We need a low, driverless carrier for an aerospace plant. It drives in under a long assembly fixture standing on legs, picks it up, carries it to the next station and sets it down. Fixture plus load is 10,000 kg, with its centre within 50 mm of the centre line, midway along the sockets and at most 1.2 m above the floor. The fixture has eight downward sockets for 32 mm cones up to 30 high, in two rows 820 mm apart, spaced 2,310, 2,300 and 2,310 along. Their flat seats stand 500 mm above the floor. The legs leave 1,150 mm between them and must come 25 mm clear of the floor when lifted. The parking bay is 9.5 m long.

It has to go sideways as well as forwards and back, at 0.35 m/s, on slopes up to 1%, and lift in 20 seconds. Routes are metal strips in the floor, followed in both directions. The resin floor takes 2 t under any one wheel, and the empty vehicle must stay under 4 t for the plant's loading dock. Plan on three hours of loaded driving a shift and charging overnight. The battery has to come out without a crane. If the vehicle dies under a fixture, we must be able to lower it and tow it out. People work around it, so ISO 3691-4 applies.

We'll build two a year. Aim for £160,000 each in parts and labour. We're a lifting-gear shop that works in plate and welding. The laser bed is 3 × 1.5 m, and the gantry mill can't machine a whole long frame in one set-up. There's no money for tooling.

---

**What 10 t under a 500 mm seat asks for**

Ten tonnes plus an estimated 3.6 t of vehicle is 133 kN. Rolling at 0.02, a 1% slope and 0.1 m/s² need 2.7 + 1.3 + 1.4 = 5.4 kN. The harder case is moving off after a change of direction, when loaded castors must swing round; I estimate 13 kN for that. Eight pins share the load at 12.3 kN each, or 13.8 in the heavier row with the load 50 off centre.

**1. Lift the whole body, not a platform**

A separate lifting platform needs a second deck. In 8 mm plate, 7.4 × 1.0 m weighs 465 kg, which takes 3.6 t past the 4 t limit before it has any girders. So the frame itself rises on its castors. The deck lies at 450 and the pin tips at 480, 20 under the seats. The pins' collars carry the load at 453 lowered and 533 after 80 of lift, so the legs rise 33.

**2. Two drive wheels and eight lifting castors**

Four steered drives would work, but they double the dearest assembly. Two modules on the centre line, 4,900 apart, steer ±95° and give forward, reverse and sideways travel.

The drives take about 30 kN, which leaves 103 kN for the castors. Four twin castors would put 103/8 = 12.9 kN, or 1,310 kg, on wheels rated at 1,200 kg. Eight twins bring this to 660 kg. They stand 290 off centre, where the wheels just swing clear of the girders. Lengthwise, the two castor rows at each end straddle the drive, and their mean distance from mid-length nearly equals that of the pins. The load therefore bends the open battery bay little.

**3. One cylinder is both lift and kingpin**

Each castor hangs on a 70 mm single-acting cylinder with 95 of stroke. Travelling at 80 leaves 15 either way, so the two cylinders of a corner share oil and even out the floor. At 55 bar a cylinder gives 3,848 mm² × 5.5 = 21.2 kN, or 18.5 after friction. The worst need is an estimated 16.6 kN, crabbing with the load 50 off centre.

The 42CrMo4 rod ends in a 45 mm kingpin on taper rollers. With 50 of trail, the wheels' 16.9 kN, which includes the castor's own weight, bends it with 845 N m, which is 94 MPa.

At 5 mm/s the cylinders and loading rams take 38,600 mm² × 5 = 11.6 l/min. That sets the 12 l/min pack, and 80 mm takes 16 s. Rupture valves in the ports and load-holding valves guard against a torn hose.

**4. Grip that grows with the load**

Springs strong enough for the loaded vehicle would carry nearly all of the empty body's 27 kN, leaving little on the castors and nothing to push the oil back. So light springs hold the drive wheels down when empty, and two 50 mm rams per module share the lift oil. At 32 bar they add 2 × 6.3 kN; with springs and module weight a wheel presses with about 15 kN. While the load rises, at 37 bar, this reaches about 1.8 t. Rams of 63 mm would reach about 2.4 t, over the floor's limit.

**5. Traction and steering**

- **Traction:** a 1.5 kW motor gives 4.8 N m × 100 × 0.9 = 430 N m. Two 250 mm wheels push with 6.9 kN against 5.4, and 16 kN at peak against 13. Grip is 2 × 15 × 0.6 = 18 kN. At 30 rpm the speed is 0.39 m/s.
- **Steering:** turning a standing 100 mm tyre takes about 0.6 × 15 kN × 25 mm = 225 N m. The geared motor gives 400 continuously through an 18-tooth pinion, an idler and a 90-tooth ring.
- **Structure:** a crossed roller bearing, 160 × 295, carries the fork. Peak push at the floor tips it with 8 kN × 0.30 m = 2.4 kN m. That is equivalent to 4 × 2.4 / 0.228 m = 42 kN plus the wheel load, against 173 kN static. Each carriage slides on four 40 mm posts.

**6. A frame cut to a 3 m bed**

The S355 frame has three deck sections, the longest 2,680, over 12 mm girders and bulkheads. Laser-cut plate and fillet welds need no tooling at two a year. The whole frame can't be machined at once. Each module's two post plates are faced together under the gantry, and pin seats are reamed with a magnetic drill. The pins are separate 42CrMo4 pieces on M16 screws, so a worn cone can be changed.

**7. Battery and energy**

Twenty-four gel cells give 48 V and 400 Ah, 19.2 kWh. They weigh 528 kg, which the mass limit allows, and I choose them over lithium for price. The box rolls out to the left on roller tracks. A catch stops it after 180 until a trolley takes it.

**8. Following the strip while the body rises**

The inductive sensors have a 50 mm range. Fixed to the body at 28 they would rise to 108 and lose the strip. Each row of ten therefore rides on its own small castor and slides on two rods.

**9. People and breakdowns**

A safety scanner looks out from each end. Neither sees the flanks, so sideways travel, held to 0.1 m/s, and lifting work only while an operator holds the radio's enabling switch. Traction brakes have latching releases, valves have hand overrides, and two M24 tow rings sit at the rear.

**Bought parts**

Motors, reducers, bearings, load wheels, tyres, loading rams, power pack, valves, cells, charger, controllers and scanners.

**Making**

- Frame plates, covers, nose and battery box: laser cut, folded where needed, welded and painted.
- Sills, pin bosses and guide blocks: sawn bar.
- Ring bosses, post sockets, locating pins, axles, guide posts, sleeves and wheel rims: turned.
- Cylinders: flange milled from flat bar, barrel honed after welding, rod ground and hard chromed.
- Castor hubs and the frame's post plates: flame cut, then bored or faced.
- Carriages and forks: laser cut and welded, then bearing seats machined.
- Gears: turned, hobbed and hardened; the encoder gear is acetal.
- Rubbing pads: HDPE strip.

**Cables and hoses**

Power runs along the right girder and signals along the left. DN8 hoses run from a valve manifold at each end. Traction cables hang in a slack loop and pass down through the ring gear's 120 mm bore.

**Assembly and service**

1. Weld the frame upside down on its deck, machine the seats, and paint.
2. Fit pins, power pack, manifolds, drives and panels, then cylinders and castor wheels.
3. Fit the post sockets loosely, then posts, buffers, loading rams and springs. Build each drive module on the bench, jack it up onto the posts and tighten the sockets through the carriage, which lines up the posts. Close the posts with their stop washers.
4. Fit end faces, sensor floats and nose; lay hoses and cables.
5. Fit charger and isolator, roll in the battery, and close covers and hatches.

Hatches open over the modules and drives; side covers open to the brake releases.

**Check against the brief**

- 10,000 kg: cylinder force met, 18.5 kN against 16.6; frame strength isn't shown, so the stresses in the open bay and its welds have to be worked out; frame stiffness and the 90 bar proof to be tested.
- Pass under 500 mm seats: met, 480.
- Legs 25 clear: 33 before sag; to be tested loaded.
- Sockets: pin pattern met as drawn, 820 across and 2,310, 2,300 and 2,310 along; position after welding to be measured. The hatch screws stand at 457, 4 above the collars. If the fixture's underside is level with its seats there, the collars must be thicker; we need to ask you.
- 1,150 between legs: met, 1,016 over pads and pulls.
- 9.5 m bay: met, 8.5 m over the scanners.
- Under 4 t: 3.6 t estimated; to be weighed.
- 2 t a wheel: about 1.8 t in normal work, to be tested. A lift stalled at the 60 bar relief would exceed it, and the tyre's 1,900 kg rating, at about 2.7 t. So the PLC must stop the lift when the pressures of an end's two corners add up to 77 bar; it takes them together, since an off-centre load raises one and lowers the other. A 50 mm ram gives 0.196 kN per bar. As the pins meet the seats the springs add 1.4 kN and the module's weight about 1.8, so a wheel then presses with 77 × 0.196 + 3.2 = 18.3 kN, or about 1,870 kg. A full load already rises on 74 bar, so trials must show that it still rises and that a stall is caught in time.
- 0.35 m/s and 1% slope: met lengthwise, 0.39 m/s and 6.9 kN against 5.4. Speed missed sideways, where the safety controller holds 0.1 m/s. More needs the flank scanners below.
- Sideways travel: met in steering range; the 13 kN castor swing is to be tested.
- Load centre at 1.2 m: the margin against tipping at peak push sideways is thin, an estimated 18.8 kN m against 15.6; to be tested. In normal starts and stops the PLC's speed ramps must hold sideways acceleration and braking to 0.1 m/s², where 1.4 kN tips with 15.6 × 1.4 / 16 = 1.4 kN m and the full 16 kN can still swing the castors. In an emergency stop the 5 N m spring brakes take over with 2 × 5 × 100 / 0.9 / 0.125 m = 8.9 kN. With 2.7 of rolling resistance that tips with 15.6 × 11.6 / 16 = 11.3 kN m; to be tested too.
- 20 s lift: met, 16 s.
- Strip following both ways: sensors stay at 28; to be tested.
- Three hours: 5.4 kN × 0.39 m/s is 2.1 kW at the wheels, say 3.3 from the battery, so 80% of 19.2 kWh lasts 4.7 h; to be tested. Three hours take 3 × 3,300 / 48 = 206 Ah, which the charger returns at 50 A in 4.1 h before the cells' slow final stage, so it refills overnight.
- Battery without crane: met on the vehicle, where two 400 kg tracks carry 528 kg of cells and about 60 of box. It also takes a roller trolley, which isn't part of the vehicle and has still to be designed or bought.
- Lowering and towing: missed under a fixture. Brake releases and tow rings are provided, to be tested, but a fixture on the pins covers the hatches, so the valve overrides must then be reached at arm's length through the side windows. They must be brought out to the rear face, clear of the sinking body; keeping the corners level has to be worked out. The steering brakes have no hand release, so a vehicle that dies with its drive wheels turned sideways is the weak case. Those motors need a brake release and a hand drive, both worked from the side once the body is down. Their free ends hang 61 above the floor, too low for a crank, so the hand drive's place has to be worked out.
- ISO 3691-4: missed at the flanks; the rest to be assessed. The unseen flanks are the weak spot, since they depend on the operator. Safety scanners must watch both flanks; their place, their view past the fixture's legs and their cost have to be worked out.
- £160,000: not costed; part prices and shop hours have to be added up before release. Two drives instead of four, gel cells, bought wheels and untooled plate work serve it.

The model that follows has no flank scanners, no valve overrides on the rear face, and no brake release or hand drive on the steering motors. The vehicle can't be released until its flanks are watched and it can be lowered and its wheels straightened by hand from outside. The lift's pressure stop and the sideways speed ramps aren't in the model yet either; both must be programmed, and proved in trials before the vehicle runs on your floor.

design.py (build123d, millimetres) builds the pieces and their assembly, and ends with product, the parts list, where each made piece names the folder of its shop programs. Its other words: bodies: what moves as one, the first standing still; joins: how the copies of a body hold; joints: a tree, each at 0 in the pose drawn; stops: copies that meet at the end of a range; couples: gears, screws, belts and cables; rolls: how it runs on the floor; springs: their two ends; cables: drawn only; order: each copy with the way it comes from, and how far; show: about six seconds of the product at work; along: threaded on before the wire is fixed; carries: the load of its use; yearly: how many are made in a year; spec: the ratings, loads, sizes and flows of such a product; drives: what moves each axis; tools: tool points with their payload. Part 1 of 5:

FILE: design.py
"""Long, low-deck automated guided vehicle for 10 t: y runs forward from the rear face, x to the vehicle's right."""

import math
from contextlib import contextmanager

from build123d import *


# ---- Body
LENGTH, WIDTH, DECK_Z = 7400, 1000, 450
MID, SIDE = LENGTH / 2, WIDTH / 2
DECK_T, DECK_CORNER = 8, 12
PLATE, HEAVY = 12, 25  # frame plate and mounting plate
UNDER = DECK_Z - DECK_T
MOUNT_Z = UNDER - HEAVY
SKIN, COVER_T = 3, 2
LEAD_IN = 0.5
OUTER = SIDE - SKIN  # the side girders' outer and inner faces
INNER = OUTER - PLATE
SILL_Z, SILL_W, SILL_H = 40, 40, 30
GIRDER_Z = SILL_Z + SILL_H
GIRDER_Y = 10
BAY = 2680  # from either end to the battery bay
BAY_L = LENGTH - 2 * BAY
END_SILL, MIDDLE_SILL, SHORT_SILL = (85, 395), (860, 1875), (2355, BAY)
END_PAD, MIDDLE_PAD, BAY_PAD = 222, 990, 2480  # pad centres
PAD_L, PAD_H, PAD_T, PAD_SCREWS, PAD_EDGE, PAD_SINK = 235, 28, 12, 160, 4, 14.4
PIN_X, PIN_YS = 410, (240, 2550)
PIN_COLLAR, PIN_COLLAR_H, PIN_BASE, PIN_TIP, PIN_H = 60, 3, 32, 15, 30
PIN_SEAT, PIN_SPIGOT, PIN_SEAT_DEPTH, PIN_THREAD_Z = 25, 38, 32, -12
PIN_BOSS, PIN_RIB_H = (115, 80, 50), 55  # a rib runs from girder to girder on each side of a boss
HATCH_W, HATCH_T, HATCH_LAP, HATCH_EDGE = 680, 4, 40, 15
OUTER_HATCH = (-HATCH_W / 2, HATCH_W / 2, 910, 1360)
INNER_HATCH = (-HATCH_W / 2, HATCH_W / 2, 1585, 1950)
BATTERY_HATCH = (-400, -50, MID - 590, MID + 590)
SLOT_L, SLOT_W, DECK_SLOT_Y, LID_SLOT_Y = 130, 20, 350, 7640

# ---- Inner frame
CROSS_YS, DRIVE_WALL_Y = (892, 2340), 1596
WINDOW_L, WINDOW_Z = 260, (230, 385)
LANE_X, LANE_Z = 420, (204, 340)  # the cable way along each girder
SHELF, SHELF_Z, SHELF_Y = (60, 30, 4), 206, (330, 2450)
CASTOR_PLATE_W, RIB_H = 200, 90
POST_PLATE_X, POST_PLATE_L = 290, DRIVE_WALL_Y - CROSS_YS[0] - PLATE  # it spans from bulkhead to bulkhead
FACING, POST_LAND = 5, (455, 260, 6)  # after welding, the two plates of a module are faced to one plane: out to x, to each side, corner
BLIND_THREAD, BLIND_CORE = 18, 21  # M12 in the mounting plates: tapped from below, it stops short of the deck
TRAY_T, TRAY_Y = 5, (DRIVE_WALL_Y + PLATE, 1905)
FLOOR_Z, FLOOR_T = 44, 8
BAY_Z = FLOOR_Z + FLOOR_T
SPINE_X = 125
BAY_WAY, BAY_WAY_R = (170, SIDE, 200, 340), 20
BAY_WINDOW = (-425, -150, 85, 400)
CHARGE_WAY = (4446, 88)
WALL_WAY = 44  # a bushed hole for cables
HOSE_WAY, HOSE_D, HOSE_CLIP_YS, HOSE_CLIP_Z, HOSE_CLIP = (0, 230), 17, (-600, -200, 200, 600), 398, 22  # the front manifold's hose runs along the spine, over the battery
CABLE_GLAND, CABLE_GLAND_H = 20, 24  # M20 x 1.5
TRACTION_GLANDS, SWITCH_GLAND, STEERING_GLANDS = [(55, 418), (15, 418)], (-48, 418), [(-175, 115), (-215, 145), (-270, 175)]
CABLE_GLANDS = [*TRACTION_GLANDS, SWITCH_GLAND, *STEERING_GLANDS]
TAB, HEIGHT_TAB = (60, 60, 5), (-235, 205)

# ---- Covers and end faces
COVER_Y, COVER_L, COVER_Z, SEAM = 82, 1298, (GIRDER_Z + 1, UNDER - 1), 2
COVER_SCREWS = [(148, 421), (COVER_L - 148, 421)]
PULLS = [(148, 327), (953, 327)]
PULL, PULL_CUT, PULL_RIVETS = (116, 84, 3), (94, 62), (104, 72)
CENTRE_COVER_Z, CENTRE_SCREWS = FLOOR_Z + 4, [(520 * (k - 1.5), 400) for k in range(4)]
HOOK_YS, HOOK_T, HOOK_PLAY, HOOK_LIP, HOOK_H = (MID - 700, MID + 700), 4, 3, (8, 12), 20  # the centre cover hangs on these
CHORD, CHORD_WALL, CHORD_VENT, FISH = 40, 4, 200, (95, 57, 8)
SURROUND_Z, SURROUND_R, RETURN = 62, 7, COVER_Y - SEAM
OPENING_X, OPENING_Z = 356, 368
RETURN_SCREWS = [(68, 123), (68, 345)]
STRIP_Z = 404  # the row of controls
REAR_SCREWS = [(-377, 137), (377, 137), (0, STRIP_Z)]
FRONT_SCREWS = [(-343, STRIP_Z), (343, STRIP_Z)]
PANEL_SCREWS = [(s * x, z) for s in (-1, 1) for x, z in ((335, 113), (335, 313), (118, 114), (118, 196))]
GREEN_X, RED_X, STOP_X, KEY_X = -220, -110, 110, 220
CONTROL_HOLE = 22.3  # IEC 60947-5-1 panel hole
RINGS = [(-335, STRIP_Z), (335, STRIP_Z)]
RING_BOSS = (56, 30)
REAR_BEACONS = [(-408, 300), (408, 300)]
BEACON_D, BEACON_BASE, BEACON_H = 80, 40, 76
NOTCH_XS, NOTCH_W, NOTCH_Z = (-255, -170, 0, 85, 170, 255), 40, 404  # as seen from the front
FITTINGS = [(x, 420) for x in NOTCH_XS if x != -170]
AERIAL, SERVICE_SOCKETS = FITTINGS[1], FITTINGS[:1] + FITTINGS[2:]
SCANNER_W, SCANNER_D, SCANNER_H, SCANNER_Z = 155, 163, 177, 35
SCANNER_SCREWS = [(x, z) for x in (-55, 55) for z in (110, 180)]
SCANNER_WAY = (0, 232)
BRACKET_W, BRACKET_D, BRACKET_LIP, BRACKET_Z = 188, 80, 14, (48, 212)
BRACKET_SLOT, BRACKET_SLOT_ZS = (10, 22), [(66, 116), (136, 196)]
HOOD_W, HOOD = 148, [(0, 280), (20, 280), (56, 229), (56, 214)]  # out from the panel, height

# ---- Nose
NOSE_W, NOSE_Y, NOSE_TIP, NOSE_Z, NOSE_TOP, NOSE_SHELF = 704, LENGTH - SKIN, 8215, 55, 360, 255
NOSE_IN = NOSE_W / 2 - SKIN
SLOPE, SLOPE_Y, LID_Y = 30, 7797, 7452
SLOPE_L = (NOSE_TOP - NOSE_SHELF) / math.sin(math.radians(SLOPE))
NOSE_BACK_T, NOSE_FLOOR_T, LEDGE_W, LEDGE_T, LEDGE_R, LID_R = 8, 5, 30, 5, 5, 4
NOSE_BOLTS = [(x, z) for x in (-305, 305) for z in (105, 320)]
LID_SCREW_X, LID_SCREW_YS, LID_SCREW_DOWN = NOSE_IN - LEDGE_W / 2, (7485, 7730), 180
HANDLE_L, HANDLE_H, HANDLE_DOWN = 132, 45, 160
NOSE_BEACONS, NOSE_STOP = [(-290, 8140), (290, 8140)], (0, 8145)
NOSE_SCANNER_Y, NOSE_SCANNER_DROP, SCANNER_PLATE = 8170, 12, (200, 125, 6)
LINE_LASER, NOSE_FEET = (-190, 8185), [(-328, 8190), (328, 8190)]
RADIO = (190, 7640)

# ---- Battery
BOX_L, BOX_X, BOX_Z, BOX_T = 1130, (-490, 115), (77, 398), 4
CELL, CELL_GRID = (198, 140, 285), (3, 8)
BOX_WAYS = [(70, 381), (43, 381)]  # plus and minus
BOX_RIM, BOX_LID_T, BOX_LID_PLAY = BOX_Z[1] - 6, 3, 1  # the insulating lid lies on the long walls, between the ends
BOX_TAB = (40, 7)  # it stands through the lid's edge
BOX_EAR, BOX_EAR_XS = (28, 22, 5), (-380, 5)  # the lid is screwed to four ears outside the ends
BOX_FUSE_AT, BOX_FUSE_L, BOX_FUSE_OUT, BOX_FUSE_SCREWS = (-90, 320), 130, 54, 60  # on the box's rear end
TRACK, TRACK_X, TRACK_YS, TRACK_SCREWS = (570, 40), -170, (MID - 400, MID + 400), 420
SLING_SLOT, SLING_XS, SLING_Z = (50, 18), (-330, -45), 376  # for slings or hands
LUG, LUG_HOLE, LOCK, LOCK_FOOT, LOCK_X, LOCK_Z = (54, 50, 8), 13.5, (30, 165), 25, -392, 140  # pushed home, the lugs meet the lock blocks
CATCH, CATCH_X, CATCH_Z = (30, 16, 8), -180, 106  # it meets a screw after 180 of roll-out; the box would tip at 220
BOX_GUIDE_T, BOX_GUIDE_H, BOX_GUIDE_PLAY, BOX_GUIDE_XS, BOX_GUIDE_FLARE = 6, 38, 1, (-457, -398, 110), 20
LOCK_YS = [MID + s * (BOX_L + LUG[0]) / 2 for s in (-1, 1)]
PLUG_AT, PLUG_SCREWS = (-430, 330), 70
BAY_PANEL, BAY_PANEL_T, BAY_PANEL_SCREWS = (-483, -329, 84, 372), 4, [(-467, 132), (-343, 132), (-343, 325)]  # on the rear bay bulkhead, under the plug
HAND_HOLE = (-450, -360, 150, 280)  # behind the panel
LEAD_Y, LEAD_ZS, CHARGE_LEAD = BAY - 70, (300, 262), (BAY - 55, 205)  # plus, minus and the charger's lead cross behind the bulkhead
CLEAT_XS, CLEAT_Z, CLEAT_SCREW_ZS = (-70, 90), (190, 318), (180, 328)
TRIM_T, TRIM_LAP = 2, 4  # edge trim in the bay bulkheads' cable ways
ISOLATOR_AT, ISOLATOR_HOLE, ISOLATOR_SCREWS, ISOLATOR_STUDS, ISOLATOR_BACK = (-280, 330), 56, 76, 28, 65  # a hand reaches it in the open bay
CHARGER, CHARGER_BASE, CHARGER_AT, CHARGER_SCREWS = (260, 70, 345), 22, (-325, 4470), [(x, -50) for x in (-100, 100)]
CHARGER_BACK, CHARGER_LID_SCREWS = Plane.XZ.offset(CHARGER[1] / 2), [(x, z) for x in (-110, 110) for z in (60, 310)]
MAINS_INLET, EARTH_STUD, EARTH_POINT = (-85, 240), (60, 70), (-265, 4340)

# ---- Lifting castors; heights are from the floor with the body lowered
# The track is the widest at which the wheels swing clear of the girders. Crabbing, their lines lie 240 and 340 from the middle.
CASTOR_X, CASTOR_YS, TRAIL = 290, (625, 2115), 50
STROKE, LIFT = 95, 80  # the load travels at LIFT, on oil, so the two cylinders of a corner even out 15 mm either way
LOAD_WHEEL, LOAD_WHEEL_W, CROWN, WHEEL_HUB, JOURNAL = 200, 60, 2.5, 66, 30
WHEEL_RIM, WHEEL_BEARING = LOAD_WHEEL - 24, (62, 16)  # ball bearing 6206
AXLE_Z, AXLE_D, AXLE_SHOULDER = LOAD_WHEEL / 2, 36, 53
CLIP_X, CLIP_GROOVE = AXLE_SHOULDER + WHEEL_HUB + 0.1, (28.6, 1.6)  # DIN 471 groove
FLANGE, FLANGE_T, FLANGE_HOLES = (175, 140), 30, (140, 105)  # castor plate 175 x 140
FLANGE_Z = MOUNT_Z - FLANGE_T
PORT, PORT_FLATS, PORT_DEPTH = 16, 22, 12  # ISO 9974-1 port M16 x 1.5: a bonded seal lies on its milled face
PORT_Z, OIL_WAY, OIL_X, OIL_POCKET = FLANGE_Z + FLANGE_T / 2, 8, 15, 44
PORT_SEAL, RUPTURE_VALVE_L = (16.7, 24, 1.5), 30
RAM_D, BORE, BARREL_D, BARREL_Z, BARREL_SEAT = 55, 70, 90, 178, 8
RAM_PLAY, RAM_CHROME = 0.05, 0.02
RAM_GROUND = RAM_D - RAM_PLAY - 2 * RAM_CHROME  # the hard chrome brings the rod to 55 f7, the shaft of a wrapped bush to ISO 3547
GLAND_Z, GLAND_TOP, GLAND_THREAD, GLAND_THREAD_Z, HOOK_HOLE = 163, 224, 74, 202, 6
# Bush and guide ring lie at the cylinder's two ends, 112 apart at LIFT: the trail presses each with 0.45 of the wheel load, and friction takes 9%.
GLAND_BUSH, GLAND_BUSH_Z, GUIDE_RING_Z = (RAM_D + 5, 30), GLAND_Z + 8, (366, 391)
SEAL_Z, VENT_Z = 351, GLAND_TOP + 3
HEAD_Z = GLAND_TOP + STROKE
HUB_W, HUB_Z, HUB_NOSE, HUB_BORE = 100, (32, 157), 34, 50
UPPER = (45, 85, 20.75, 19, 16)  # taper roller bearing 30209: bore, outside, width, cone, cup
LOWER = (30, 62, 17.25, 16, 14)  # taper roller bearing 30206
UPPER_Z, LOWER_Z, CUP_PRESS = 124, 67, 0.05  # the cups' backs; their seats are P7
KINGPIN_FILLET, CONE_CORNER = 1.4, 1.5
KINGPIN_Z, NUT_Z = UPPER_Z + UPPER[2], LOWER_Z - LOWER[2]
PISTON_FOOT, PISTON_KEY, PISTON_KEY_DEPTH, PISTON_KEY_DRILLED = NUT_Z - 11, 10, 10, 14  # a hexagon key holds the piston while its nut is set

# ---- Drive modules
DRIVE_Y, TRAVEL, STEER_RANGE = 1250, 100, 95
DRIVE_WHEEL, DRIVE_WHEEL_W, RIM_D, RIM_INSIDE, WEB = 250, 100, 210, 170, (-40, -22)
DRIVE_Z, WHEEL_PCD, WHEEL_PILOT = DRIVE_WHEEL / 2, 110, 60
RIM_LIP, TYRE_RING_T, TYRE_NIP, TYRE_THREAD = RIM_D + 8, 8, 0.4, 16
REDUCER_RATIO, REDUCER_D, REDUCER_PCD = 100, 150, 170
CHEEK_X, CHEEK_T, CHEEK_R, CABLE_NOTCH = 60, 20, 100, (22, 218)
REDUCER_X = CHEEK_X + CHEEK_T
MOTOR_X, MOTOR_END, BRAKE_END, ENCODER_END = 104, 245, 288, 314
MOTOR_FLANGE, MOTOR_PCD, BRAKE_PCD, ENCODER_PCD = 130, 145, 90, 70
MOTOR_PLUG = (140, 231)
FORK_Z, FORK_SEAT, FORK_FRONT, FINGER, FORK_WINDOW = 261, 212, 115, (195, 30), (10, 76, -24, 24)
GUSSET, GUSSET_Y = (35, 70), 85
SLEW_D, SLEW_OD, SLEW_B, SLEW_PITCH, SLEW_PCI, SLEW_PCO, SLEW_Z = 160, 295, 35, 227.5, 184, 270, 284
JIG_HOLE = 6  # the plates are screwed to the mill's table through these
POST_PLATE_JIG = [(x, s * (POST_LAND[1] + 40)) for x in (320, 440) for s in (-1, 1)]
CARRIAGE_JIG, FORK_JIG = [(x, y) for x in (-260, 260) for y in (-75, 75)], [(-55, 0), (-10, -55), (-10, 55), (35, -50), (35, 50)]
SLEW_TOP, SLEW_SINK = SLEW_Z + SLEW_B, 11
CARRIAGE, CARRIAGE_Z, CARRIAGE_BORE = (600, 400), 316, 244
CARRIAGE_TOP = CARRIAGE_Z + HEAVY
CARRIAGE_RIB = (15, 60, 560)
END_X, END_W, END_NOTCH, END_Z = (170, 420), 436, (285, 110), (CARRIAGE_Z - 23, CARRIAGE_Z + 1)  # each end of the carriage is bolted under two milled lands
END_BAR, END_JIG = 100, [(x, s * 80) for x in (310, 400) for s in (-1, 1)]  # the bar between the milled faces stays as rolled
LAND, END_SCREWS = (END_X[0] - 10, END_NOTCH[1] - 5), [(x, s * y) for x in (195, 275) for y in (128, 185) for s in (-1, 1)]
POST_X, POST_Y, POST_D, POST_SEAT, POST_THREAD = 360, 160, 40, 40, 30
POST_SOCKET_D, POST_SOCKET_Z, POST_SOCKET_TOP, POST_SOCKET_WAY = 65, 372, UNDER - 2, 70
POST_FLANGE, POST_FLANGE_T, POST_PCD, KEY_WAY = 150, 15, 124, 16  # its screws are tightened through the carriage, which lines the four posts up
POST_SHOULDER, POST_TOP = POST_SOCKET_Z + POST_SEAT, POST_SOCKET_TOP - 1
POSTS = [(x, y) for x in (-POST_X, POST_X) for y in (-POST_Y, POST_Y)]
POST_HOLES = [p for p in POSTS if p[0] > 0]
POTS = [(-POST_X, 0), (POST_X, 0)]
POT_D, POT_WALL, POT_Z, POT_FLOOR_T, POT_DRAIN = 114.3, 5, (180, 305), 15, 11
SLEEVE_D, SLEEVE_Z, BUSH_ZS, BUSH_PRESS = 60, (158, 345), (205, 303), 0.06
SLEEVE_FLANGE, SLEEVE_FLANGE_Z, SLEEVE_PCD = 100, (END_Z[1], END_Z[1] + 15), 80
POST_Z, STOP_WASHER = SLEEVE_Z[0] - TRAVEL, (58, 10)
TOMMY_Z = POST_Z + POST_THREAD + 6
# Each loading ram shares its corner's oil, so the grip grows with the load: a drive wheel presses with 15 kN under 10 t, and with 4 kN empty and lowered.
PLUNGER_D, PLUNGER_TOP, LOADER_D, LOADER_Z, LOADER_HEAD, LOADER_SCREW_Y = 50, 375, 65, 200, (100, 160, 30), 66
LOADER_HEAD_Z, LOADER_PORT_Z = MOUNT_Z - LOADER_HEAD[2], MOUNT_Z - 17
FOOT_BALL, FOOT_CUP, FOOT_T = 40, 40, 7  # the plunger's foot tilts on a ball of this radius and slides on the greased pot floor, so only the posts guide
# 10.75 N/mm each. Lowered, the four push with 5 kN against the body's 27; on the stop washers 13 mm of squeeze are left, less than the stop bolts' thread.
SPRING_D, SPRING_WIRE, SPRING_COILS, SPRING_FREE = 100, 10, 13, 320
SPRING_L = LOADER_HEAD_Z - POT_Z[0]
MODULE, RING_TEETH, IDLER_TEETH, PINION_TEETH, ENCODER_TEETH, BACKLASH = 3, 90, 24, 18, 30, 0.15
GEAR_Z, GEAR_W, GEAR_BORE = CARRIAGE_TOP + 3, 30, 120
IDLER = (-MODULE * (RING_TEETH + IDLER_TEETH) / 2, 0)
PINION = (IDLER[0] - MODULE * (IDLER_TEETH + PINION_TEETH) / 2, 0)
ENCODER = (IDLER[0], MODULE * (IDLER_TEETH + ENCODER_TEETH) / 2)
ENCODER_HUB, ENCODER_GEAR_Z, SET_SCREW_Z = 26, (10, 20), 5
IDLER_PIN, IDLER_SEAT, BUSH_FLANGE = 25, 8, 1.5
PINION_W, PINION_BORE = 32, 22
KEY_W, KEY_SUNK, KEY_PROUD, PINION_KEY_L, MOTOR_KEY_L = 6, 3.5, 2.8, 28, 20  # DIN 6885 key 6 x 6: its way in the shaft and in the hub
KEYWAY_TO = PINION_BORE / 2 + KEY_PROUD
SUN_SEAT, BRAKE_SEAT = (22, 83), (19, MOTOR_END + 15)  # the motor shaft's diameter, and the middle of the key
SUN_D, SUN_SCREW_Z = 39, 95
GUARD_X, GUARD_W, GUARD_Z, GUARD_FOOT, GUARD_WAY, GUARD_SCREW_Y = (-276, 150), 300, 396, 24, 120, 138
GEARBOX_PILOT, GEARBOX_PCD, ANGLE_PILOT, ANGLE_PCD = 50, 75, 20, 36
PEG, PEG_R, PEG_ANGLE, LIMIT_R, LIMIT_ANGLE = (25, 50), 170, 110, 187, 101  # the finger trips a switch at 96.5 degrees and meets a peg at 100.5

# ---- Floor sensors
SENSOR, SENSOR_Y, SENSOR_Z, SENSOR_PITCH, SENSOR_COUNT = 40, 42, 28, 87, 10
SENSOR_XS = [SENSOR_PITCH * (k - (SENSOR_COUNT - 1) / 2) for k in range(SENSOR_COUNT)]
BAR, BAR_Z, BAR_T = (-418, 418, 22, 122), 83, 8
BAR_TOP = BAR_Z + BAR_T
ROD_X, ROD_Y, ROD_D, ROD_THREAD, GUIDE, GUIDE_Z = 348, 85, 16, 16, (40, 90, 120), 110
ROD_PIN = (4, 30)  # ISO 8752 spring pin
ROD_PIN_Z = GUIDE_Z + GUIDE[2] + TRAVEL + ROD_PIN[0] / 2
ROD_TOP = ROD_PIN_Z + 10
FLOAT_CASTOR_Y, FLOAT_PLATE, FLOAT_HOLES, FLOAT_WHEEL, FLOAT_TRAIL = 145, (60, 2.5), 48, (63, 22), 22  # one castor in the middle, so the bar cannot cock between its rods
JUNCTION_Y, JUNCTION_SCREWS, JUNCTION_H, JUNCTION_PITCH = 98, 324, 26, 30  # fingers reach between its plugs
JUNCTION_XS = [JUNCTION_PITCH * (k - (SENSOR_COUNT - 1) / 2) for k in range(SENSOR_COUNT)]
SENSOR_PLUG, SENSOR_PLUG_THREAD, SENSOR_WAY = (15, 36), 8, 18  # each lead's moulded M12 plug (IEC 61076-2-101) passes through the bar
KERB_YS, KERB_Z = (35, 830, 2315), 80

# ---- Electrics and hydraulics
BACKPLATE, BACKPLATE_SCREWS, BACKPLATE_Z, SPACER = (880, 260, 5), (840, 220), 245, 15
POWER_Y, CONTROL_Y = MID - 500, MID + 500
PANEL_WINDOW_Z = (BACKPLATE_Z - 140, BACKPLATE_Z + 140)
PANEL_X = SPINE_X + PLATE + SPACER + BACKPLATE[2]
POWER_UNITS = {"precharge": -360, "fuse": -240, "K1": -120, "K2": 0, "busbar": 120, "K3": 240, "converter": 360}
UNIT_H, UNIT_SCREWS = 100, 80
RAIL_L, RAIL_SCREWS = 700, 660  # EN 60715 rail 35 x 7.5
RAIL_UNITS = {"terminals": (-210, 180, 50, 45), "safety": (0, 120, 100, 110), "relay": (90, 45, 100, 110), "plc": (200, 160, 100, 75)}  # place, width, height, depth
INCLINOMETER_AT, INCLINOMETER_SCREWS = (340, -80), 56
TRACTION_DRIVE, STEERING_DRIVE, DRIVE_BOX_Z = (0, 200, 70), (-230, 130, 55), (200, 340)  # place, width, depth
PACK_Y, PACK_SCREWS, PACK_VALVE, MANIFOLD_Y, MANIFOLD_SCREWS = 1840, 80, (40, -30), 1716, 120
OUTLETS, OUTLET_L = [(-20, 24), (0, 62), (20, 24)], 22  # on each side of a manifold, 40 apart or more for a 19 spanner: loading ram, outer castor, inner castor
LIFT_HOSE = 14  # compact hose DN8 with M16 x 1.5 swivel nuts
BOARD, BOARD_HOLES, BOARD_AT, STANDOFF = (150, 90, 1.6), (140, 80), (185, 287), 12
BOARD_BOX, BOARD_BOX_WALL, BOARD_BOX_EARS, BOARD_LID_T, BOARD_LID_SCREWS = (180, 112, 50), 3, 208, 4, (166, 98)
BOARD_WINDOW = (190, 122)  # the lid comes off through it, with the board
SOCKET_ROW = 36  # JST XH sockets along the board's top and bottom edges
SOCKET_CABLE = {"bus": 8, "floor": 8}  # the others take 4
SOCKETS = {"bus": (0, SOCKET_ROW), "floor": (0, -SOCKET_ROW),
           **{f"out {k}": (u, SOCKET_ROW) for k, u in enumerate((57, 46, -46, -57), 1)},
           **{f"in {k}": (u, SOCKET_ROW) for k, u in enumerate((32, 18, -18, -32), 1)},
           **{f"kerb {k}": (u, -SOCKET_ROW) for k, u in enumerate((55, 41, 27, -55, -41, -27), 1)}}


# ======== Shared features

CUT = Mode.SUBTRACT
CLEAR = {3: 3.4, 4: 4.5, 5: 5.5, 6: 6.6, 8: 9, 10: 11, 12: 13.5, 16: 17.5, 24: 25}


def polar(r, angle):
    return r * math.cos(math.radians(angle)), r * math.sin(math.radians(angle))


def circle_of(pcd, count, start=0):
    return [polar(pcd / 2, start + 360 * k / count) for k in range(count)]


def corners_of(w, h, about=(0, 0)):
    return [(about[0] + i * w / 2, about[1] + j * h / 2) for i in (-1, 1) for j in (-1, 1)]


def pair(pitch, about=(0, 0)):
    return [(about[0] + i * pitch / 2, about[1]) for i in (-1, 1)]


def shifted(points, by):
    return [(x + by[0], y + by[1]) for x, y in points]


def rect(x0, x1, y0, y1, r=0, mode=Mode.ADD):
    with Locations(((x0 + x1) / 2, (y0 + y1) / 2)):
        if r:
            RectangleRounded(abs(x1 - x0), abs(y1 - y0), r, mode=mode)
        else:
            Rectangle(abs(x1 - x0), abs(y1 - y0), mode=mode)


def holes(d, points):
    with Locations(*points):
        Circle(d / 2, mode=CUT)


def block(x0, x1, y0, y1, z0, z1, mode=Mode.ADD):
    with Locations(((x0 + x1) / 2, (y0 + y1) / 2, (z0 + z1) / 2)):
        Box(abs(x1 - x0), abs(y1 - y0), abs(z1 - z0), mode=mode)


def boss(d, z0, z1, points=((0, 0),), mode=Mode.ADD, plane=Plane.XY):
    with Locations(*[plane.location * Pos(x, y, (z0 + z1) / 2) for x, y in points]):
        Cylinder(d / 2, abs(z1 - z0), mode=mode)


def bore(d, z0, z1, points=((0, 0),), plane=Plane.XY):
    boss(d, z0, z1, points, CUT, plane)


def hexagon(across, z0, z1, mode=Mode.ADD):
    with BuildSketch(Plane.XY.offset(z0)) as flats:
        RegularPolygon(across / 2, 6, major_radius=False)
    extrude(flats.sketch, z1 - z0, mode=mode)


def seat(d, mouth, floor, points=((0, 0),), plane=Plane.XY):
    """A bore with a lead-in at its mouth."""
    bore(d, mouth, floor, points, plane)
    radii = (d / 2 + LEAD_IN, d / 2)[::1 if floor > mouth else -1]
    with Locations(*[plane.location * Pos(x, y, mouth + math.copysign(LEAD_IN / 2, floor - mouth)) for x, y in points]):
        Cone(*radii, LEAD_IN, mode=CUT)


def drill_point(d, floor, way):
    """The cone that a drill leaves beyond a hole's floor; way is 1 upward and -1 downward."""
    with Locations((0, 0, floor + way * 0.15 * d)):
        Cone(*(d / 2, 0)[::way], 0.3 * d, mode=CUT)


def steps(z, *lengths):
    """(r, z) corners of a row of diameters: each (d, z at which it ends)."""
    points = []
    for d, end in lengths:
        points += [(d / 2, z), (d / 2, end)]
        z = end
    return points


def tapped_end(d, core, z, thread_end, run_out, far_end):
    return steps(z, (d, thread_end), (core, thread_end + run_out), (0, far_end))


def section(outside, inside=(), edge=LEAD_IN):
    """The half section of a turned piece from its rising outside and inside, with a lead-in on each outer corner but the grooves'."""
    ring = [*outside, *(inside[::-1] or [(0, outside[-1][1]), (0, outside[0][1])])]
    ring = [p for p, q in zip(ring, ring[1:] + ring[:1]) if p != q]
    out = []
    for k, p in enumerate(ring):
        a, b = Vector(*ring[k - 1]) - Vector(*p), Vector(*ring[(k + 1) % len(ring)]) - Vector(*p)
        square = abs(a.dot(b)) < 1e-6 and b.cross(a).Z > 0
        if edge and square and p[0] > 0 and min(a.length, b.length) > 2 * edge + 0.3 and not groove_lip(ring, k):
            out += [(p[0] + v.normalized().X * edge, p[1] + v.normalized().Y * edge) for v in (a, b)]
        else:
            out.append(p)
    return out


def groove_lip(ring, k):
    for way in (1, -1):
        lip, root, far, back = (ring[(k + way * i) % len(ring)] for i in range(4))
        if lip[1] == root[1] and root[0] == far[0] and far[1] == back[1] and (lip[0] - root[0]) * (back[0] - far[0]) > 0:
            if way * (root[0] - lip[0]) * (far[1] - root[1]) < 0:
                return True
    return False


def revolved(points):
    with BuildSketch(Plane.XZ) as half:
        Polygon(*points, align=None)
    return half.sketch


def turned(points):
    with BuildPart() as piece:
        revolve(revolved(points), Axis.Z)
    return piece.part


def ring(inside, outside, height, edge=0):
    return turned(section(steps(0, (outside, height)), steps(0, (inside, height)), edge))


def strip(line, t, r, plane=Plane.XY):
    """The section of folded sheet: it lies to the left of the line, with inside radius r."""
    points = [Vector(*p) for p in line]
    ways = [(b - a).normalized() for a, b in zip(points, points[1:])]
    lefts = [Vector(-w.Y, w.X) for w in ways]
    beside = [p + (a + b) * t / (1 + a.dot(b)) for p, a, b in zip(points, lefts[:1] + lefts, lefts + lefts[-1:])]
    with BuildSketch(plane) as folded:
        Polygon(*[(p.X, p.Y) for p in points + beside[::-1]], align=None)
        for k in range(1, len(points) - 1):
            outer, inner = (points[k], beside[k]) if ways[k - 1].cross(ways[k]).Z > 0 else (beside[k], points[k])
            for corner, radius in ((outer, r + t), (inner, r)):
                fillet(folded.vertices().sort_by_distance(corner)[0], radius)
    return folded.sketch


def gear(teeth, z):
    """Involute spur teeth, 20 degrees, with one tooth on +x."""
    pitch = MODULE * teeth / 2
    base, tip, root = pitch * math.cos(math.radians(20)), pitch + MODULE, pitch - 1.25 * MODULE
    involute = lambda r: math.tan(a := math.acos(min(base / r, 1))) - a
    half = lambda r: math.degrees((math.pi * MODULE / 2 - BACKLASH) / (2 * pitch) + involute(pitch) - involute(r))
    radii = [max(base, root) + (tip - max(base, root)) * k / 4 for k in range(5)]
    edges = []
    for k in range(teeth):
        a = 360 * k / teeth
        for s in (-1, 1):
            edges.append(Edge.make_spline([Vector(*polar(r, a + s * half(r)), z) for r in radii]))
            if base > root:
                edges.append(Edge.make_line(*[(*polar(r, a + s * half(base)), z) for r in (root, base)]))
        for r, start, end in ((tip, a - half(tip), a + half(tip)), (root, a + half(root), a + 360 / teeth - half(root))):
            edges.append(Edge.make_three_point_arc(*[(*polar(r, v), z) for v in (start, (start + end) / 2, end)]))
    return Face(Wire(edges))


def plain_plate(x0, x1, y0, y1, t, r=0, drilled=()):
    with BuildPart() as plate:
        with BuildSketch():
            rect(x0, x1, y0, y1, r)
            for d, points in drilled:
                holes(d, points)
        extrude(amount=t)
    return plate.part


# ======== Deck and frame. Upright plates are drawn flat, with the height above the floor as their y.


def hatch_screws(x0, x1, y0, y1):
    rows = (y0 + HATCH_EDGE, y1 - HATCH_EDGE) + ((y0 + y1) / 2,) * (y1 - y0 > 1000)
    return [(x, y) for x in (x0 + HATCH_EDGE, x1 - HATCH_EDGE) for y in rows]


def hatch_opening(x0, x1, y0, y1):
    rect(x0 + HATCH_LAP, x1 - HATCH_LAP, y0 + HATCH_LAP, y1 - HATCH_LAP, 30, CUT)
    holes(6, hatch_screws(x0, x1, y0, y1))


def end_deck(slot):
    with BuildPart() as deck:
        with BuildSketch() as flat:
            rect(-SIDE, SIDE, 0, BAY)
            fillet(flat.vertices().group_by(Axis.Y)[0], DECK_CORNER)
            hatch_opening(*OUTER_HATCH)
            hatch_opening(*INNER_HATCH)
            holes(PIN_SEAT + 1, [(x, y) for x in (-PIN_X, PIN_X) for y in PIN_YS])
            if slot:
                rect(-SLOT_W / 2, SLOT_W / 2, DECK_SLOT_Y - SLOT_L / 2, DECK_SLOT_Y + SLOT_L / 2, 6, CUT)
        extrude(amount=DECK_T)
    return deck.part


def make_rear_deck():
    return end_deck(slot=True)


def make_front_deck():
    return end_deck(slot=False)


def make_centre_deck():
    with BuildPart() as deck:
        with BuildSketch():
            rect(-SIDE, SIDE, 0, BAY_L)
            hatch_opening(*BATTERY_HATCH[:2], *(y - BAY for y in BATTERY_HATCH[2:]))
        extrude(amount=DECK_T)
    return deck.part


def hatch(x0, x1, y0, y1):
    outline = (0, x1 - x0, 0, y1 - y0)
    return plain_plate(*outline, HATCH_T, 10, [(CLEAR[6], hatch_screws(*outline))])


def make_outer_hatch():
    return hatch(*OUTER_HATCH)


def make_inner_hatch():
    return hatch(*INNER_HATCH)


def make_battery_hatch():
    return hatch(*BATTERY_HATCH)


def on_both_covers(points):
    return [(y, z) for u, z in points for y in (COVER_Y + u, BAY - u)]


def make_side_girder():
    with BuildPart() as girder:
        with BuildSketch():
            rect(GIRDER_Y, BAY, GIRDER_Z, UNDER)
            for y in [y for y, _ in on_both_covers(PULLS)] + [COVER_Y + COVER_L]:
                half = min(WINDOW_L / 2, BAY - y - 60)
                rect(y - half, y + half, *WINDOW_Z, 30, CUT)
            holes(6, on_both_covers(COVER_SCREWS) + RETURN_SCREWS)
            holes(5, [(y, KERB_Z) for y in KERB_YS])
        extrude(amount=PLATE)
    return girder.part


def make_centre_girder():
    with BuildPart() as girder:
        with BuildSketch():
            rect(-BAY_L / 2, BAY_L / 2, BAY_Z, UNDER)
            for y in (POWER_Y - MID, CONTROL_Y - MID):
                rect(y - BACKPLATE[0] / 2 - 20, y + BACKPLATE[0] / 2 + 20, *PANEL_WINDOW_Z, 30, CUT)
            holes(6, CENTRE_SCREWS)
        extrude(amount=PLATE)
    return girder.part


def make_spine():
    screws = [p for y in (POWER_Y, CONTROL_Y) for p in corners_of(*BACKPLATE_SCREWS, (y - MID, BACKPLATE_Z))]
    clips = [(y, HOSE_CLIP_Z) for y in HOSE_CLIP_YS]
    return plain_plate(-BAY_L / 2, BAY_L / 2, BAY_Z, UNDER, PLATE, 0, [(8, screws), (6, clips), (WALL_WAY, [(CHARGE_WAY[0] - MID, CHARGE_WAY[1])])])


def board_window(side=1):
    with Locations((side * BOARD_AT[0], BOARD_AT[1])):
        RectangleRounded(*BOARD_WINDOW, 6, mode=CUT)


def end_wall():
    rect(-INNER, INNER, GIRDER_Z, UNDER)
    rect(-250, -150, 130, 330, 25, CUT)
    board_window()
    holes(WALL_WAY, [SCANNER_WAY])
    holes(5, pair(BOARD_BOX_EARS, BOARD_AT))


def make_rear_bulkhead():
    with BuildPart() as wall:
        with BuildSketch():
            end_wall()
            for s in (-1, 1):
                rect(s * (STOP_X - 30), s * (KEY_X + 30), STRIP_Z - 25, STRIP_Z + 25, 6, CUT)
            holes(CLEAR[24], RINGS)
            holes(CLEAR[16], REAR_BEACONS)
            holes(14, SCANNER_SCREWS)  # room for the heads
            holes(6, REAR_SCREWS + PANEL_SCREWS)
        extrude(amount=PLATE)
    return wall.part


def make_front_bulkhead():
    with BuildPart() as wall:
        with BuildSketch():
            end_wall()
            holes(16, FITTINGS)
            holes(12, NOSE_BOLTS)
            holes(6, FRONT_SCREWS)
        extrude(amount=PLATE)
    return wall.part


def inner_wall():
    rect(-INNER, INNER, GIRDER_Z, UNDER)
    for s in (-1, 1):
        rect(s * LANE_X, s * (INNER + 20), *LANE_Z, 2, CUT)


def make_cross_bulkhead():
    with BuildPart() as wall:
        with BuildSketch():
            inner_wall()
            holes(170, [(x, 250) for x in (-250, 0, 250)])
        extrude(amount=PLATE)
    return wall.part


def drive_box_screws(x, w, _):
    return pair(w + 16, (x, sum(DRIVE_BOX_Z) / 2))


def make_drive_bulkhead():
    with BuildPart() as wall:
        with BuildSketch():
            inner_wall()
            holes(CABLE_GLAND, CABLE_GLANDS)
            holes(6, drive_box_screws(*TRACTION_DRIVE) + drive_box_screws(*STEERING_DRIVE))
        extrude(amount=PLATE)
    return wall.part


def bay_wall():
    rect(-INNER, INNER, GIRDER_Z, UNDER)
    rect(SILL_W - SIDE, SIDE - SILL_W, FLOOR_Z, GIRDER_Z)
    rect(*BAY_WAY, BAY_WAY_R, CUT)
    holes(WALL_WAY, [HOSE_WAY])


CLEAT_SCREWS = [(x, z) for x in CLEAT_XS for z in CLEAT_SCREW_ZS]


def make_rear_bay_bulkhead():
    with BuildPart() as wall:
        with BuildSketch():
            bay_wall()
            holes(WALL_WAY, [PLUG_AT])
            holes(ISOLATOR_HOLE, [ISOLATOR_AT])
            rect(*HAND_HOLE, 15, CUT)
            holes(6, pair(PLUG_SCREWS, PLUG_AT) + pair(ISOLATOR_SCREWS, ISOLATOR_AT) + BAY_PANEL_SCREWS + CLEAT_SCREWS)
        extrude(amount=PLATE)
    return wall.part


def make_bay_panel():
    return plain_plate(*BAY_PANEL, BAY_PANEL_T, 3, [(CLEAR[6], BAY_PANEL_SCREWS + pair(PLUG_SCREWS, PLUG_AT)), (WALL_WAY, [PLUG_AT])])


def make_front_bay_bulkhead():
    with BuildPart() as wall:
        with BuildSketch():
            bay_wall()
            rect(*BAY_WINDOW, 15, CUT)
        extrude(amount=PLATE)
    return wall.part


CASTOR_BOLTS = [p for x in (-CASTOR_X, CASTOR_X) for p in corners_of(*FLANGE_HOLES, (x, 0))]
POST_SCREWS, LOADER_SCREWS = circle_of(POST_PCD, 4, 45), [(0, s * LOADER_SCREW_Y) for s in (-1, 1)]
POST_PLATE_BOLTS = [p for post in POST_HOLES for p in shifted(POST_SCREWS, post)] + shifted(LOADER_SCREWS, POTS[1])


def blind_threads(points):
    bore(12, 0, BLIND_THREAD, points)
    bore(10.2, 0, BLIND_CORE, points)


def make_castor_plate():
    with BuildPart() as plate:
        block(-INNER, INNER, -CASTOR_PLATE_W / 2, CASTOR_PLATE_W / 2, 0, HEAVY)
        blind_threads(CASTOR_BOLTS)
    return plate.part


def make_castor_rib():
    return plain_plate(-INNER, INNER, UNDER - RIB_H, UNDER, PLATE)


def make_pin_rib():
    return plain_plate(-INNER, INNER, UNDER - PIN_RIB_H, UNDER, PLATE)


def post_plate_outline():
    with BuildSketch(Plane.XY.offset(-FACING)) as flat:
        rect(POST_PLATE_X, INNER, -POST_PLATE_L / 2, POST_PLATE_L / 2)
        holes(POST_SOCKET_WAY, POST_HOLES)
    return flat.sketch


def make_post_plate():
    """Its faced land, z = 0, squares the posts and the loading ram."""
    out, half, corner = POST_LAND
    with BuildPart() as plate:
        extrude(post_plate_outline(), FACING + HEAVY)
        with BuildSketch():
            rect(0, out, -half, half, corner)
        extrude(amount=-FACING, mode=CUT)
        bore(JIG_HOLE, -FACING, HEAVY, POST_PLATE_JIG)
        blind_threads(POST_PLATE_BOLTS)
    return plate.part


POST_SOCKET_SECTION = section(steps(POST_SOCKET_Z, (POST_SOCKET_D, MOUNT_Z - POST_FLANGE_T), (POST_FLANGE, MOUNT_Z), (POST_SOCKET_D, POST_SOCKET_TOP)),
                              steps(POST_SOCKET_Z, (POST_D, POST_SHOULDER), (24, POST_SOCKET_TOP)))


def make_post_socket():
    with BuildPart() as socket:
        revolve(revolved(POST_SOCKET_SECTION), Axis.Z)
        bore(CLEAR[12], MOUNT_Z - POST_FLANGE_T, MOUNT_Z, POST_SCREWS)
    return socket.part


def make_pin_boss():
    length, width, height = PIN_BOSS
    with BuildPart() as pad:
        block(INNER - PIN_X - length, INNER - PIN_X, -width / 2, width / 2, -height, 0)
        bore(CLEAR[16], -height, 0)
        seat(PIN_SEAT, 0, -PIN_SEAT_DEPTH)
        drill_point(PIN_SEAT, -PIN_SEAT_DEPTH, -1)
    return pad.part


RING_BOSS_SECTION = section(steps(0, RING_BOSS), steps(0, (24, RING_BOSS[1])), 1)


def make_ring_boss():
    return turned(RING_BOSS_SECTION)


def make_guide_block():
    with BuildPart() as guide:
        block(-GUIDE[0] / 2, GUIDE[0] / 2, SKIN + PLATE - ROD_Y, SKIN + PLATE - ROD_Y + GUIDE[1], 0, GUIDE[2])
        seat(ROD_D + 2, 0, GUIDE[2])
        seat(ROD_D + 2, GUIDE[2], 0)
    return guide.part


def sill(start, end, pads):
    with BuildPart() as bar:
        block(0, SILL_W, 0, end - start, 0, SILL_H)
        if pads:
            bore(6, 0, SILL_W, [p for y in pads for p in pair(PAD_SCREWS, (y - start, SILL_H / 2))], Plane.YZ)
    return bar.part


def make_end_sill():
    return sill(*END_SILL, [END_PAD])


def make_middle_sill():
    return sill(*MIDDLE_SILL, [MIDDLE_PAD])


def make_short_sill():
    return sill(*SHORT_SILL, [])


def make_bay_sill():
    return sill(SHORT_SILL[0], LENGTH - SHORT_SILL[0], [BAY_PAD, MID, LENGTH - BAY_PAD])


def make_bay_chord():
    with BuildPart() as chord:
        with BuildSketch():
            RectangleRounded(CHORD, CHORD, CHORD_WALL + 1)
            RectangleRounded(CHORD - 2 * CHORD_WALL, CHORD - 2 * CHORD_WALL, 1, mode=CUT)
        extrude(amount=BAY_L)
        bore(6, 0, CHORD, [(0, CHORD_VENT)], Plane.YZ)  # vent
    return chord.part


def make_fish_plate():
    return plain_plate(0, FISH[0], 0, FISH[1], FISH[2])


def make_bay_floor():
    screws = [p for y in TRACK_YS for p in pair(TRACK_SCREWS, (TRACK_X, y - BAY))] + shifted(CHARGER_SCREWS, (CHARGER_AT[0], CHARGER_AT[1] - BAY))
    screws += shifted([EARTH_POINT], (0, -BAY))
    return plain_plate(SILL_W - SIDE, OUTER, 0, BAY_L, FLOOR_T, 0, [(6, screws)])


def make_lock_block():
    half = LOCK[0] / 2
    with BuildPart() as lock:
        with BuildSketch():
            Polygon((-half, BAY_Z), (half + LOCK_FOOT, BAY_Z), (half + LOCK_FOOT, BAY_Z + 10), (half, BAY_Z + 10 + LOCK_FOOT), (half, LOCK[1]), (-half, LOCK[1]), align=None)
        extrude(amount=HEAVY)
        bore(10, 0, HEAVY, [(0, LOCK_Z)])
        bore(10, -LOCK[0], LOCK[0], [(CATCH_Z, HEAVY / 2)], Plane.YZ)  # for the screw that stops the catch
    return lock.part


BOX_GUIDE_LINE = list(zip(BOX_GUIDE_XS, (BOX_GUIDE_FLARE, 0, 0)))


def make_battery_guide():
    with BuildPart() as guide:
        extrude(strip(BOX_GUIDE_LINE, BOX_GUIDE_T, BOX_GUIDE_T), BOX_GUIDE_H / 2, both=True)
    return guide.part


def make_equipment_tray():
    return plain_plate(-INNER, INNER, *TRAY_Y, TRAY_T, 0, [(CLEAR[10], pair(PACK_SCREWS, (0, PACK_Y))), (CLEAR[8], pair(MANIFOLD_SCREWS, (0, MANIFOLD_Y)))])


def make_cable_shelf():
    with BuildPart() as shelf:
        with BuildSketch():
            rect(0, SHELF[0], 0, SHELF[2])
            rect(0, SHELF[2], 0, SHELF[1])
        extrude(amount=SHELF_Y[1] - SHELF_Y[0])
    return shelf.part


RANGER_SCREWS = pair(36, (0, 45))


def make_sensor_tab():
    return plain_plate(-TAB[0] / 2, TAB[0] / 2, 0, TAB[1], TAB[2], 0, [(4, RANGER_SCREWS)])


PIN_SECTION = section(steps(-PIN_SPIGOT, (PIN_SEAT - 0.05, 0), (PIN_COLLAR, PIN_COLLAR_H))
                      + [(PIN_BASE / 2, PIN_COLLAR_H), (PIN_TIP / 2 + 1, PIN_H - 3), (PIN_TIP / 2 - 2, PIN_H)],
                      tapped_end(16, 14, -PIN_SPIGOT, PIN_THREAD_Z, 6, PIN_H))


def make_locating_pin():
    return turned(PIN_SECTION)


def make_rubbing_pad():
    with BuildPart() as pad:
        block(-PAD_L / 2, PAD_L / 2, -PAD_H / 2, PAD_H / 2, 0, PAD_T)
        chamfer(pad.edges().filter_by(Axis.Y).group_by(Axis.Z)[-1], PAD_EDGE)
        with Locations(*[(x, y, PAD_T) for x, y in pair(PAD_SCREWS)]):
            CounterSinkHole(CLEAR[6] / 2, PAD_SINK / 2, counter_sink_angle=90)
    return pad.part


# ======== Covers


def make_side_cover():
    with BuildPart() as cover:
        with BuildSketch():
            rect(0, COVER_L, *COVER_Z, 2)
            for u, z in PULLS:
                rect(u - PULL_CUT[0] / 2, u + PULL_CUT[0] / 2, z - PULL_CUT[1] / 2, z + PULL_CUT[1] / 2, 3, CUT)
                holes(CLEAR[3], corners_of(*PULL_RIVETS, (u, z)))
            holes(CLEAR[6], COVER_SCREWS)
        extrude(amount=COVER_T)
    return cover.part


def make_centre_cover():
    return plain_plate(SEAM - BAY_L / 2, BAY_L / 2 - SEAM, CENTRE_COVER_Z, COVER_Z[1], COVER_T, 2, [(CLEAR[6], CENTRE_SCREWS)])


def make_cover_hook():
    """Drawn from the cover's inside and the window's sill."""
    throat = PLATE + HOOK_PLAY
    with BuildPart() as hook:
        with BuildSketch():
            Polygon((0, 0), (0, HOOK_H), (-throat - HOOK_LIP[0], HOOK_H / 2), (-throat - HOOK_LIP[0], -HOOK_LIP[1]), (-throat - 3, -HOOK_LIP[1]), (-throat, 3 - HOOK_LIP[1]), (-throat, 0), align=None)
        extrude(amount=HOOK_T)
    return hook.part

SURROUND_LINE = [(-SIDE, RETURN), (-SIDE, 0), (SIDE, 0), (SIDE, RETURN)]
BRACKET_LINE = [(s * (BRACKET_W / 2 - lip), -out) for s in (1, -1) for lip, out in [(BRACKET_LIP, BRACKET_D), (0, BRACKET_D), (0, 0)][::s]]
HOOD_LINE = [(-out, z) for out, z in HOOD]


def surround():
    extrude(strip(SURROUND_LINE, SKIN, SURROUND_R, Plane.XY.offset(SURROUND_Z)), COVER_Z[1] - SURROUND_Z, dir=(0, 0, 1))
    block(-OPENING_X, OPENING_X, -1, SKIN + 1, 0, OPENING_Z, CUT)
    bore(CLEAR[6], -SIDE, SIDE, RETURN_SCREWS, Plane.YZ)


def make_rear_surround():
    with BuildPart() as face:
        surround()
        controls = [(x, STRIP_Z) for x in (GREEN_X, RED_X, STOP_X, KEY_X)]
        for d, points in ((CLEAR[6], REAR_SCREWS), (CLEAR[24], RINGS), (CLEAR[16], REAR_BEACONS), (CONTROL_HOLE, controls)):
            bore(d, -SKIN, 0, points, Plane.XZ)
    return face.part


def make_front_surround():
    with BuildPart() as face:
        surround()
        bore(CLEAR[6], -SKIN, 0, FRONT_SCREWS, Plane.XZ)
        for x in NOTCH_XS:
            block(x - NOTCH_W / 2, x + NOTCH_W / 2, -1, SKIN + 1, NOTCH_Z, DECK_Z, CUT)
    return face.part


def make_rear_panel():
    return plain_plate(SEAM - OPENING_X, OPENING_X - SEAM, SURROUND_Z, OPENING_Z - SEAM, SKIN, 2, [(CLEAR[6], PANEL_SCREWS + SCANNER_SCREWS), (26, [SCANNER_WAY])])


def make_scanner_bracket():
    with BuildPart() as bracket:
        extrude(strip(BRACKET_LINE, COVER_T, COVER_T, Plane.XY.offset(BRACKET_Z[0])), BRACKET_Z[1] - BRACKET_Z[0], dir=(0, 0, 1))
        bore(CLEAR[6], 0, COVER_T, SCANNER_SCREWS, Plane.XZ)
        with BuildSketch(Plane.YZ):
            for zs in BRACKET_SLOT_ZS:
                rect(-BRACKET_SLOT[0], -BRACKET_SLOT[1], *zs, 2)
        extrude(amount=BRACKET_W, both=True, mode=CUT)
    return bracket.part


def make_scanner_hood():
    with BuildPart() as hood:
        extrude(strip(HOOD_LINE, COVER_T, COVER_T, Plane.YZ), HOOD_W / 2 - COVER_T, both=True)
    return hood.part


def make_hood_cheek():
    with BuildPart() as cheek:
        with BuildSketch() as flat:
            Polygon(*HOOD_LINE, (0, HOOD[-1][1]), align=None)
            fillet([flat.vertices().sort_by_distance((*p, 0))[0] for p in HOOD_LINE[1:3]], 2 * COVER_T)
        extrude(amount=COVER_T)
    return cheek.part


# ======== Nose: drawn about the middle of its back, on the floor

SLOPE_PLANE = Plane((0, SLOPE_Y - NOSE_Y, NOSE_TOP), (1, 0, 0), (0, *polar(1, 90 - SLOPE)))  # its y runs down the slope
NOSE_L = NOSE_TIP - NOSE_Y


def in_nose(points):
    return shifted(points, (0, -NOSE_Y))


def down_slope(length, below=0):
    p = SLOPE_PLANE.from_local_coords((0, length, -below))
    return p.Y, p.Z


NOSE_LINE = [(NOSE_L, NOSE_Z), (NOSE_L, NOSE_SHELF), down_slope(SLOPE_L)]
LID_LINE = [down_slope(SLOPE_L - SEAM), down_slope(0), (LID_Y - NOSE_Y, NOSE_TOP)]
LEDGE_LINE = [down_slope(SLOPE_L - 12, COVER_T), down_slope(COVER_T * math.tan(math.radians(SLOPE / 2)), COVER_T), (LID_Y - NOSE_Y, NOSE_TOP - COVER_T)]


def make_nose_side():
    with BuildPart() as side:
        with BuildSketch() as flat:
            Polygon((0, NOSE_Z), (NOSE_L, NOSE_Z), (NOSE_L, NOSE_SHELF), down_slope(SLOPE_L), down_slope(0), (0, NOSE_TOP), align=None)
            fillet([flat.vertices().sort_by_distance((*p, 0))[0] for p in ((NOSE_L, NOSE_SHELF), down_slope(0))], 2 * SKIN)
        extrude(amount=SKIN)
    return side.part


def make_nose_front():
    with BuildPart() as front:
        extrude(strip(NOSE_LINE, SKIN, SKIN, Plane.YZ), NOSE_IN, both=True)
        block(-SCANNER_W / 2 - 2, SCANNER_W / 2 + 2, NOSE_L - 10, NOSE_L + 1, 0, SCANNER_Z - NOSE_SCANNER_DROP + SCANNER_H + 2, CUT)
        bore(CLEAR[16], NOSE_SHELF - SKIN, NOSE_SHELF, in_nose(NOSE_BEACONS))
        bore(CONTROL_HOLE, NOSE_SHELF - SKIN, NOSE_SHELF, in_nose([NOSE_STOP]))
    return front.part


def make_nose_back():
    with BuildPart() as back:
        with BuildSketch():
            rect(-NOSE_IN, NOSE_IN, NOSE_Z, NOSE_TOP - SKIN)
            board_window(-1)
            holes(CLEAR[12], NOSE_BOLTS)
            holes(60, [SCANNER_WAY])
        extrude(amount=NOSE_BACK_T)
    return back.part


def make_nose_top():
    return plain_plate(-NOSE_IN, NOSE_IN, 0, LID_Y - NOSE_Y - SEAM, SKIN)


RADIO_SCREWS, LASER_SCREWS = pair(140, RADIO), pair(80, LINE_LASER)
NOSE_SCANNER_SCREWS = shifted(SCANNER_SCREWS, (0, -NOSE_SCANNER_DROP))


def make_nose_floor():
    with BuildPart() as floor:
        with BuildSketch():
            rect(-NOSE_IN, NOSE_IN, NOSE_BACK_T, NOSE_L - SKIN)
            rect(-SCANNER_W / 2 - 2, SCANNER_W / 2 + 2, NOSE_SCANNER_Y - NOSE_Y, NOSE_L, 0, CUT)
            holes(5, in_nose(RADIO_SCREWS + LASER_SCREWS + shifted(NOSE_FEET, (0, 8))))
            holes(9, in_nose([LINE_LASER] + shifted(NOSE_FEET, (0, -8))))
        extrude(amount=NOSE_FLOOR_T)
    return floor.part


def make_scanner_plate():
    foot = NOSE_Z + NOSE_FLOOR_T
    return plain_plate(-SCANNER_PLATE[0] / 2, SCANNER_PLATE[0] / 2, foot, foot + SCANNER_PLATE[1], SCANNER_PLATE[2], 0, [(CLEAR[6], NOSE_SCANNER_SCREWS)])


def lid_screws(d, xs):
    bore(d, NOSE_TOP - 10, NOSE_TOP, in_nose([(x, y) for x in xs for y in LID_SCREW_YS]))
    bore(d, -10, 0, [(x, LID_SCREW_DOWN) for x in xs], SLOPE_PLANE)


def make_lid_ledge():
    with BuildPart() as ledge:
        extrude(strip(LEDGE_LINE, LEDGE_T, LEDGE_R, Plane.YZ), LEDGE_W / 2, both=True)
        lid_screws(5, [0])
    return ledge.part


def make_nose_lid():
    with BuildPart() as lid:
        extrude(strip(LID_LINE, COVER_T, LID_R, Plane.YZ), NOSE_IN - 1, both=True)
        lid_screws(CLEAR[5], [-LID_SCREW_X, LID_SCREW_X])
        bore(CLEAR[6], -10, 0, pair(HANDLE_L, (0, HANDLE_DOWN)), SLOPE_PLANE)
        with BuildSketch(Plane.XY.offset(NOSE_TOP)):
            rect(-SLOT_W / 2, SLOT_W / 2, LID_SLOT_Y - NOSE_Y - SLOT_L / 2, LID_SLOT_Y - NOSE_Y + SLOT_L / 2, 6)
        extrude(amount=-COVER_T, mode=CUT)
    return lid.part


# ======== Battery box and backplates


BOX_LINE = [(BOX_X[0], BOX_RIM), (BOX_X[0], BOX_Z[0]), (BOX_X[1], BOX_Z[0]), (BOX_X[1], BOX_RIM)]
BOX_EARS = [(x, s * (BOX_L + BOX_EAR[1]) / 2) for x in BOX_EAR_XS for s in (-1, 1)]
BOX_FUSE_HOLES = [(0, s * BOX_FUSE_SCREWS / 2) for s in (-1, 1)]


def make_battery_box():
    with BuildPart() as box:
        extrude(strip(BOX_LINE, BOX_T, BOX_T, Plane.XZ), BOX_L / 2 - BOX_T, both=True)
        block(BOX_X[0], BOX_X[0] + BOX_T, -BOX_TAB[0] / 2, BOX_TAB[0] / 2, BOX_RIM, BOX_RIM + BOX_TAB[1])
    return box.part


def make_battery_lid():
    half, tab = BOX_L / 2 - BOX_T - 3, BOX_TAB[0] / 2 + BOX_LID_PLAY
    with BuildPart() as lid:
        with BuildSketch():
            rect(*BOX_X, -half, half, 3)
            for x in BOX_EAR_XS:
                rect(x - BOX_EAR[0] / 2, x + BOX_EAR[0] / 2, -BOX_L / 2 - BOX_EAR[1], BOX_L / 2 + BOX_EAR[1], 3)
            rect(BOX_X[0], BOX_X[0] + BOX_T + BOX_LID_PLAY, -tab, tab, 0, CUT)
            holes(CLEAR[6], BOX_EARS)  # M5, with room for the plastic to grow
        extrude(amount=BOX_LID_T)
    return lid.part


def make_lid_ear():
    w, d, t = BOX_EAR
    return plain_plate(-w / 2, w / 2, -d / 2, d / 2, t, 0, [(5, [(0, 0)])])


def make_battery_box_end():
    with BuildPart() as end:
        with BuildSketch() as flat:
            rect(*BOX_X, *BOX_Z)
            fillet(flat.vertices().group_by(Axis.Y)[0], 2 * BOX_T)
            holes(20, BOX_WAYS)
            holes(5, shifted(BOX_FUSE_HOLES, BOX_FUSE_AT))
            for x in BOX_EAR_XS:
                rect(x - BOX_EAR[0] / 2 - BOX_LID_PLAY, x + BOX_EAR[0] / 2 + BOX_LID_PLAY, BOX_RIM, BOX_Z[1], 0, CUT)
            with Locations(*[(x, SLING_Z) for x in SLING_XS]):
                RectangleRounded(*SLING_SLOT, 8, mode=CUT)
        extrude(amount=BOX_T)
    return end.part


def make_battery_lug():
    return plain_plate(-LUG[0] / 2, LUG[0] / 2, -LUG[1] / 2, LUG[1] / 2, LUG[2], 0, [(LUG_HOLE, [(0, 0)])])


def make_battery_catch():
    return plain_plate(-CATCH[0] / 2, CATCH[0] / 2, -CATCH[1] / 2, CATCH[1] / 2, CATCH[2])
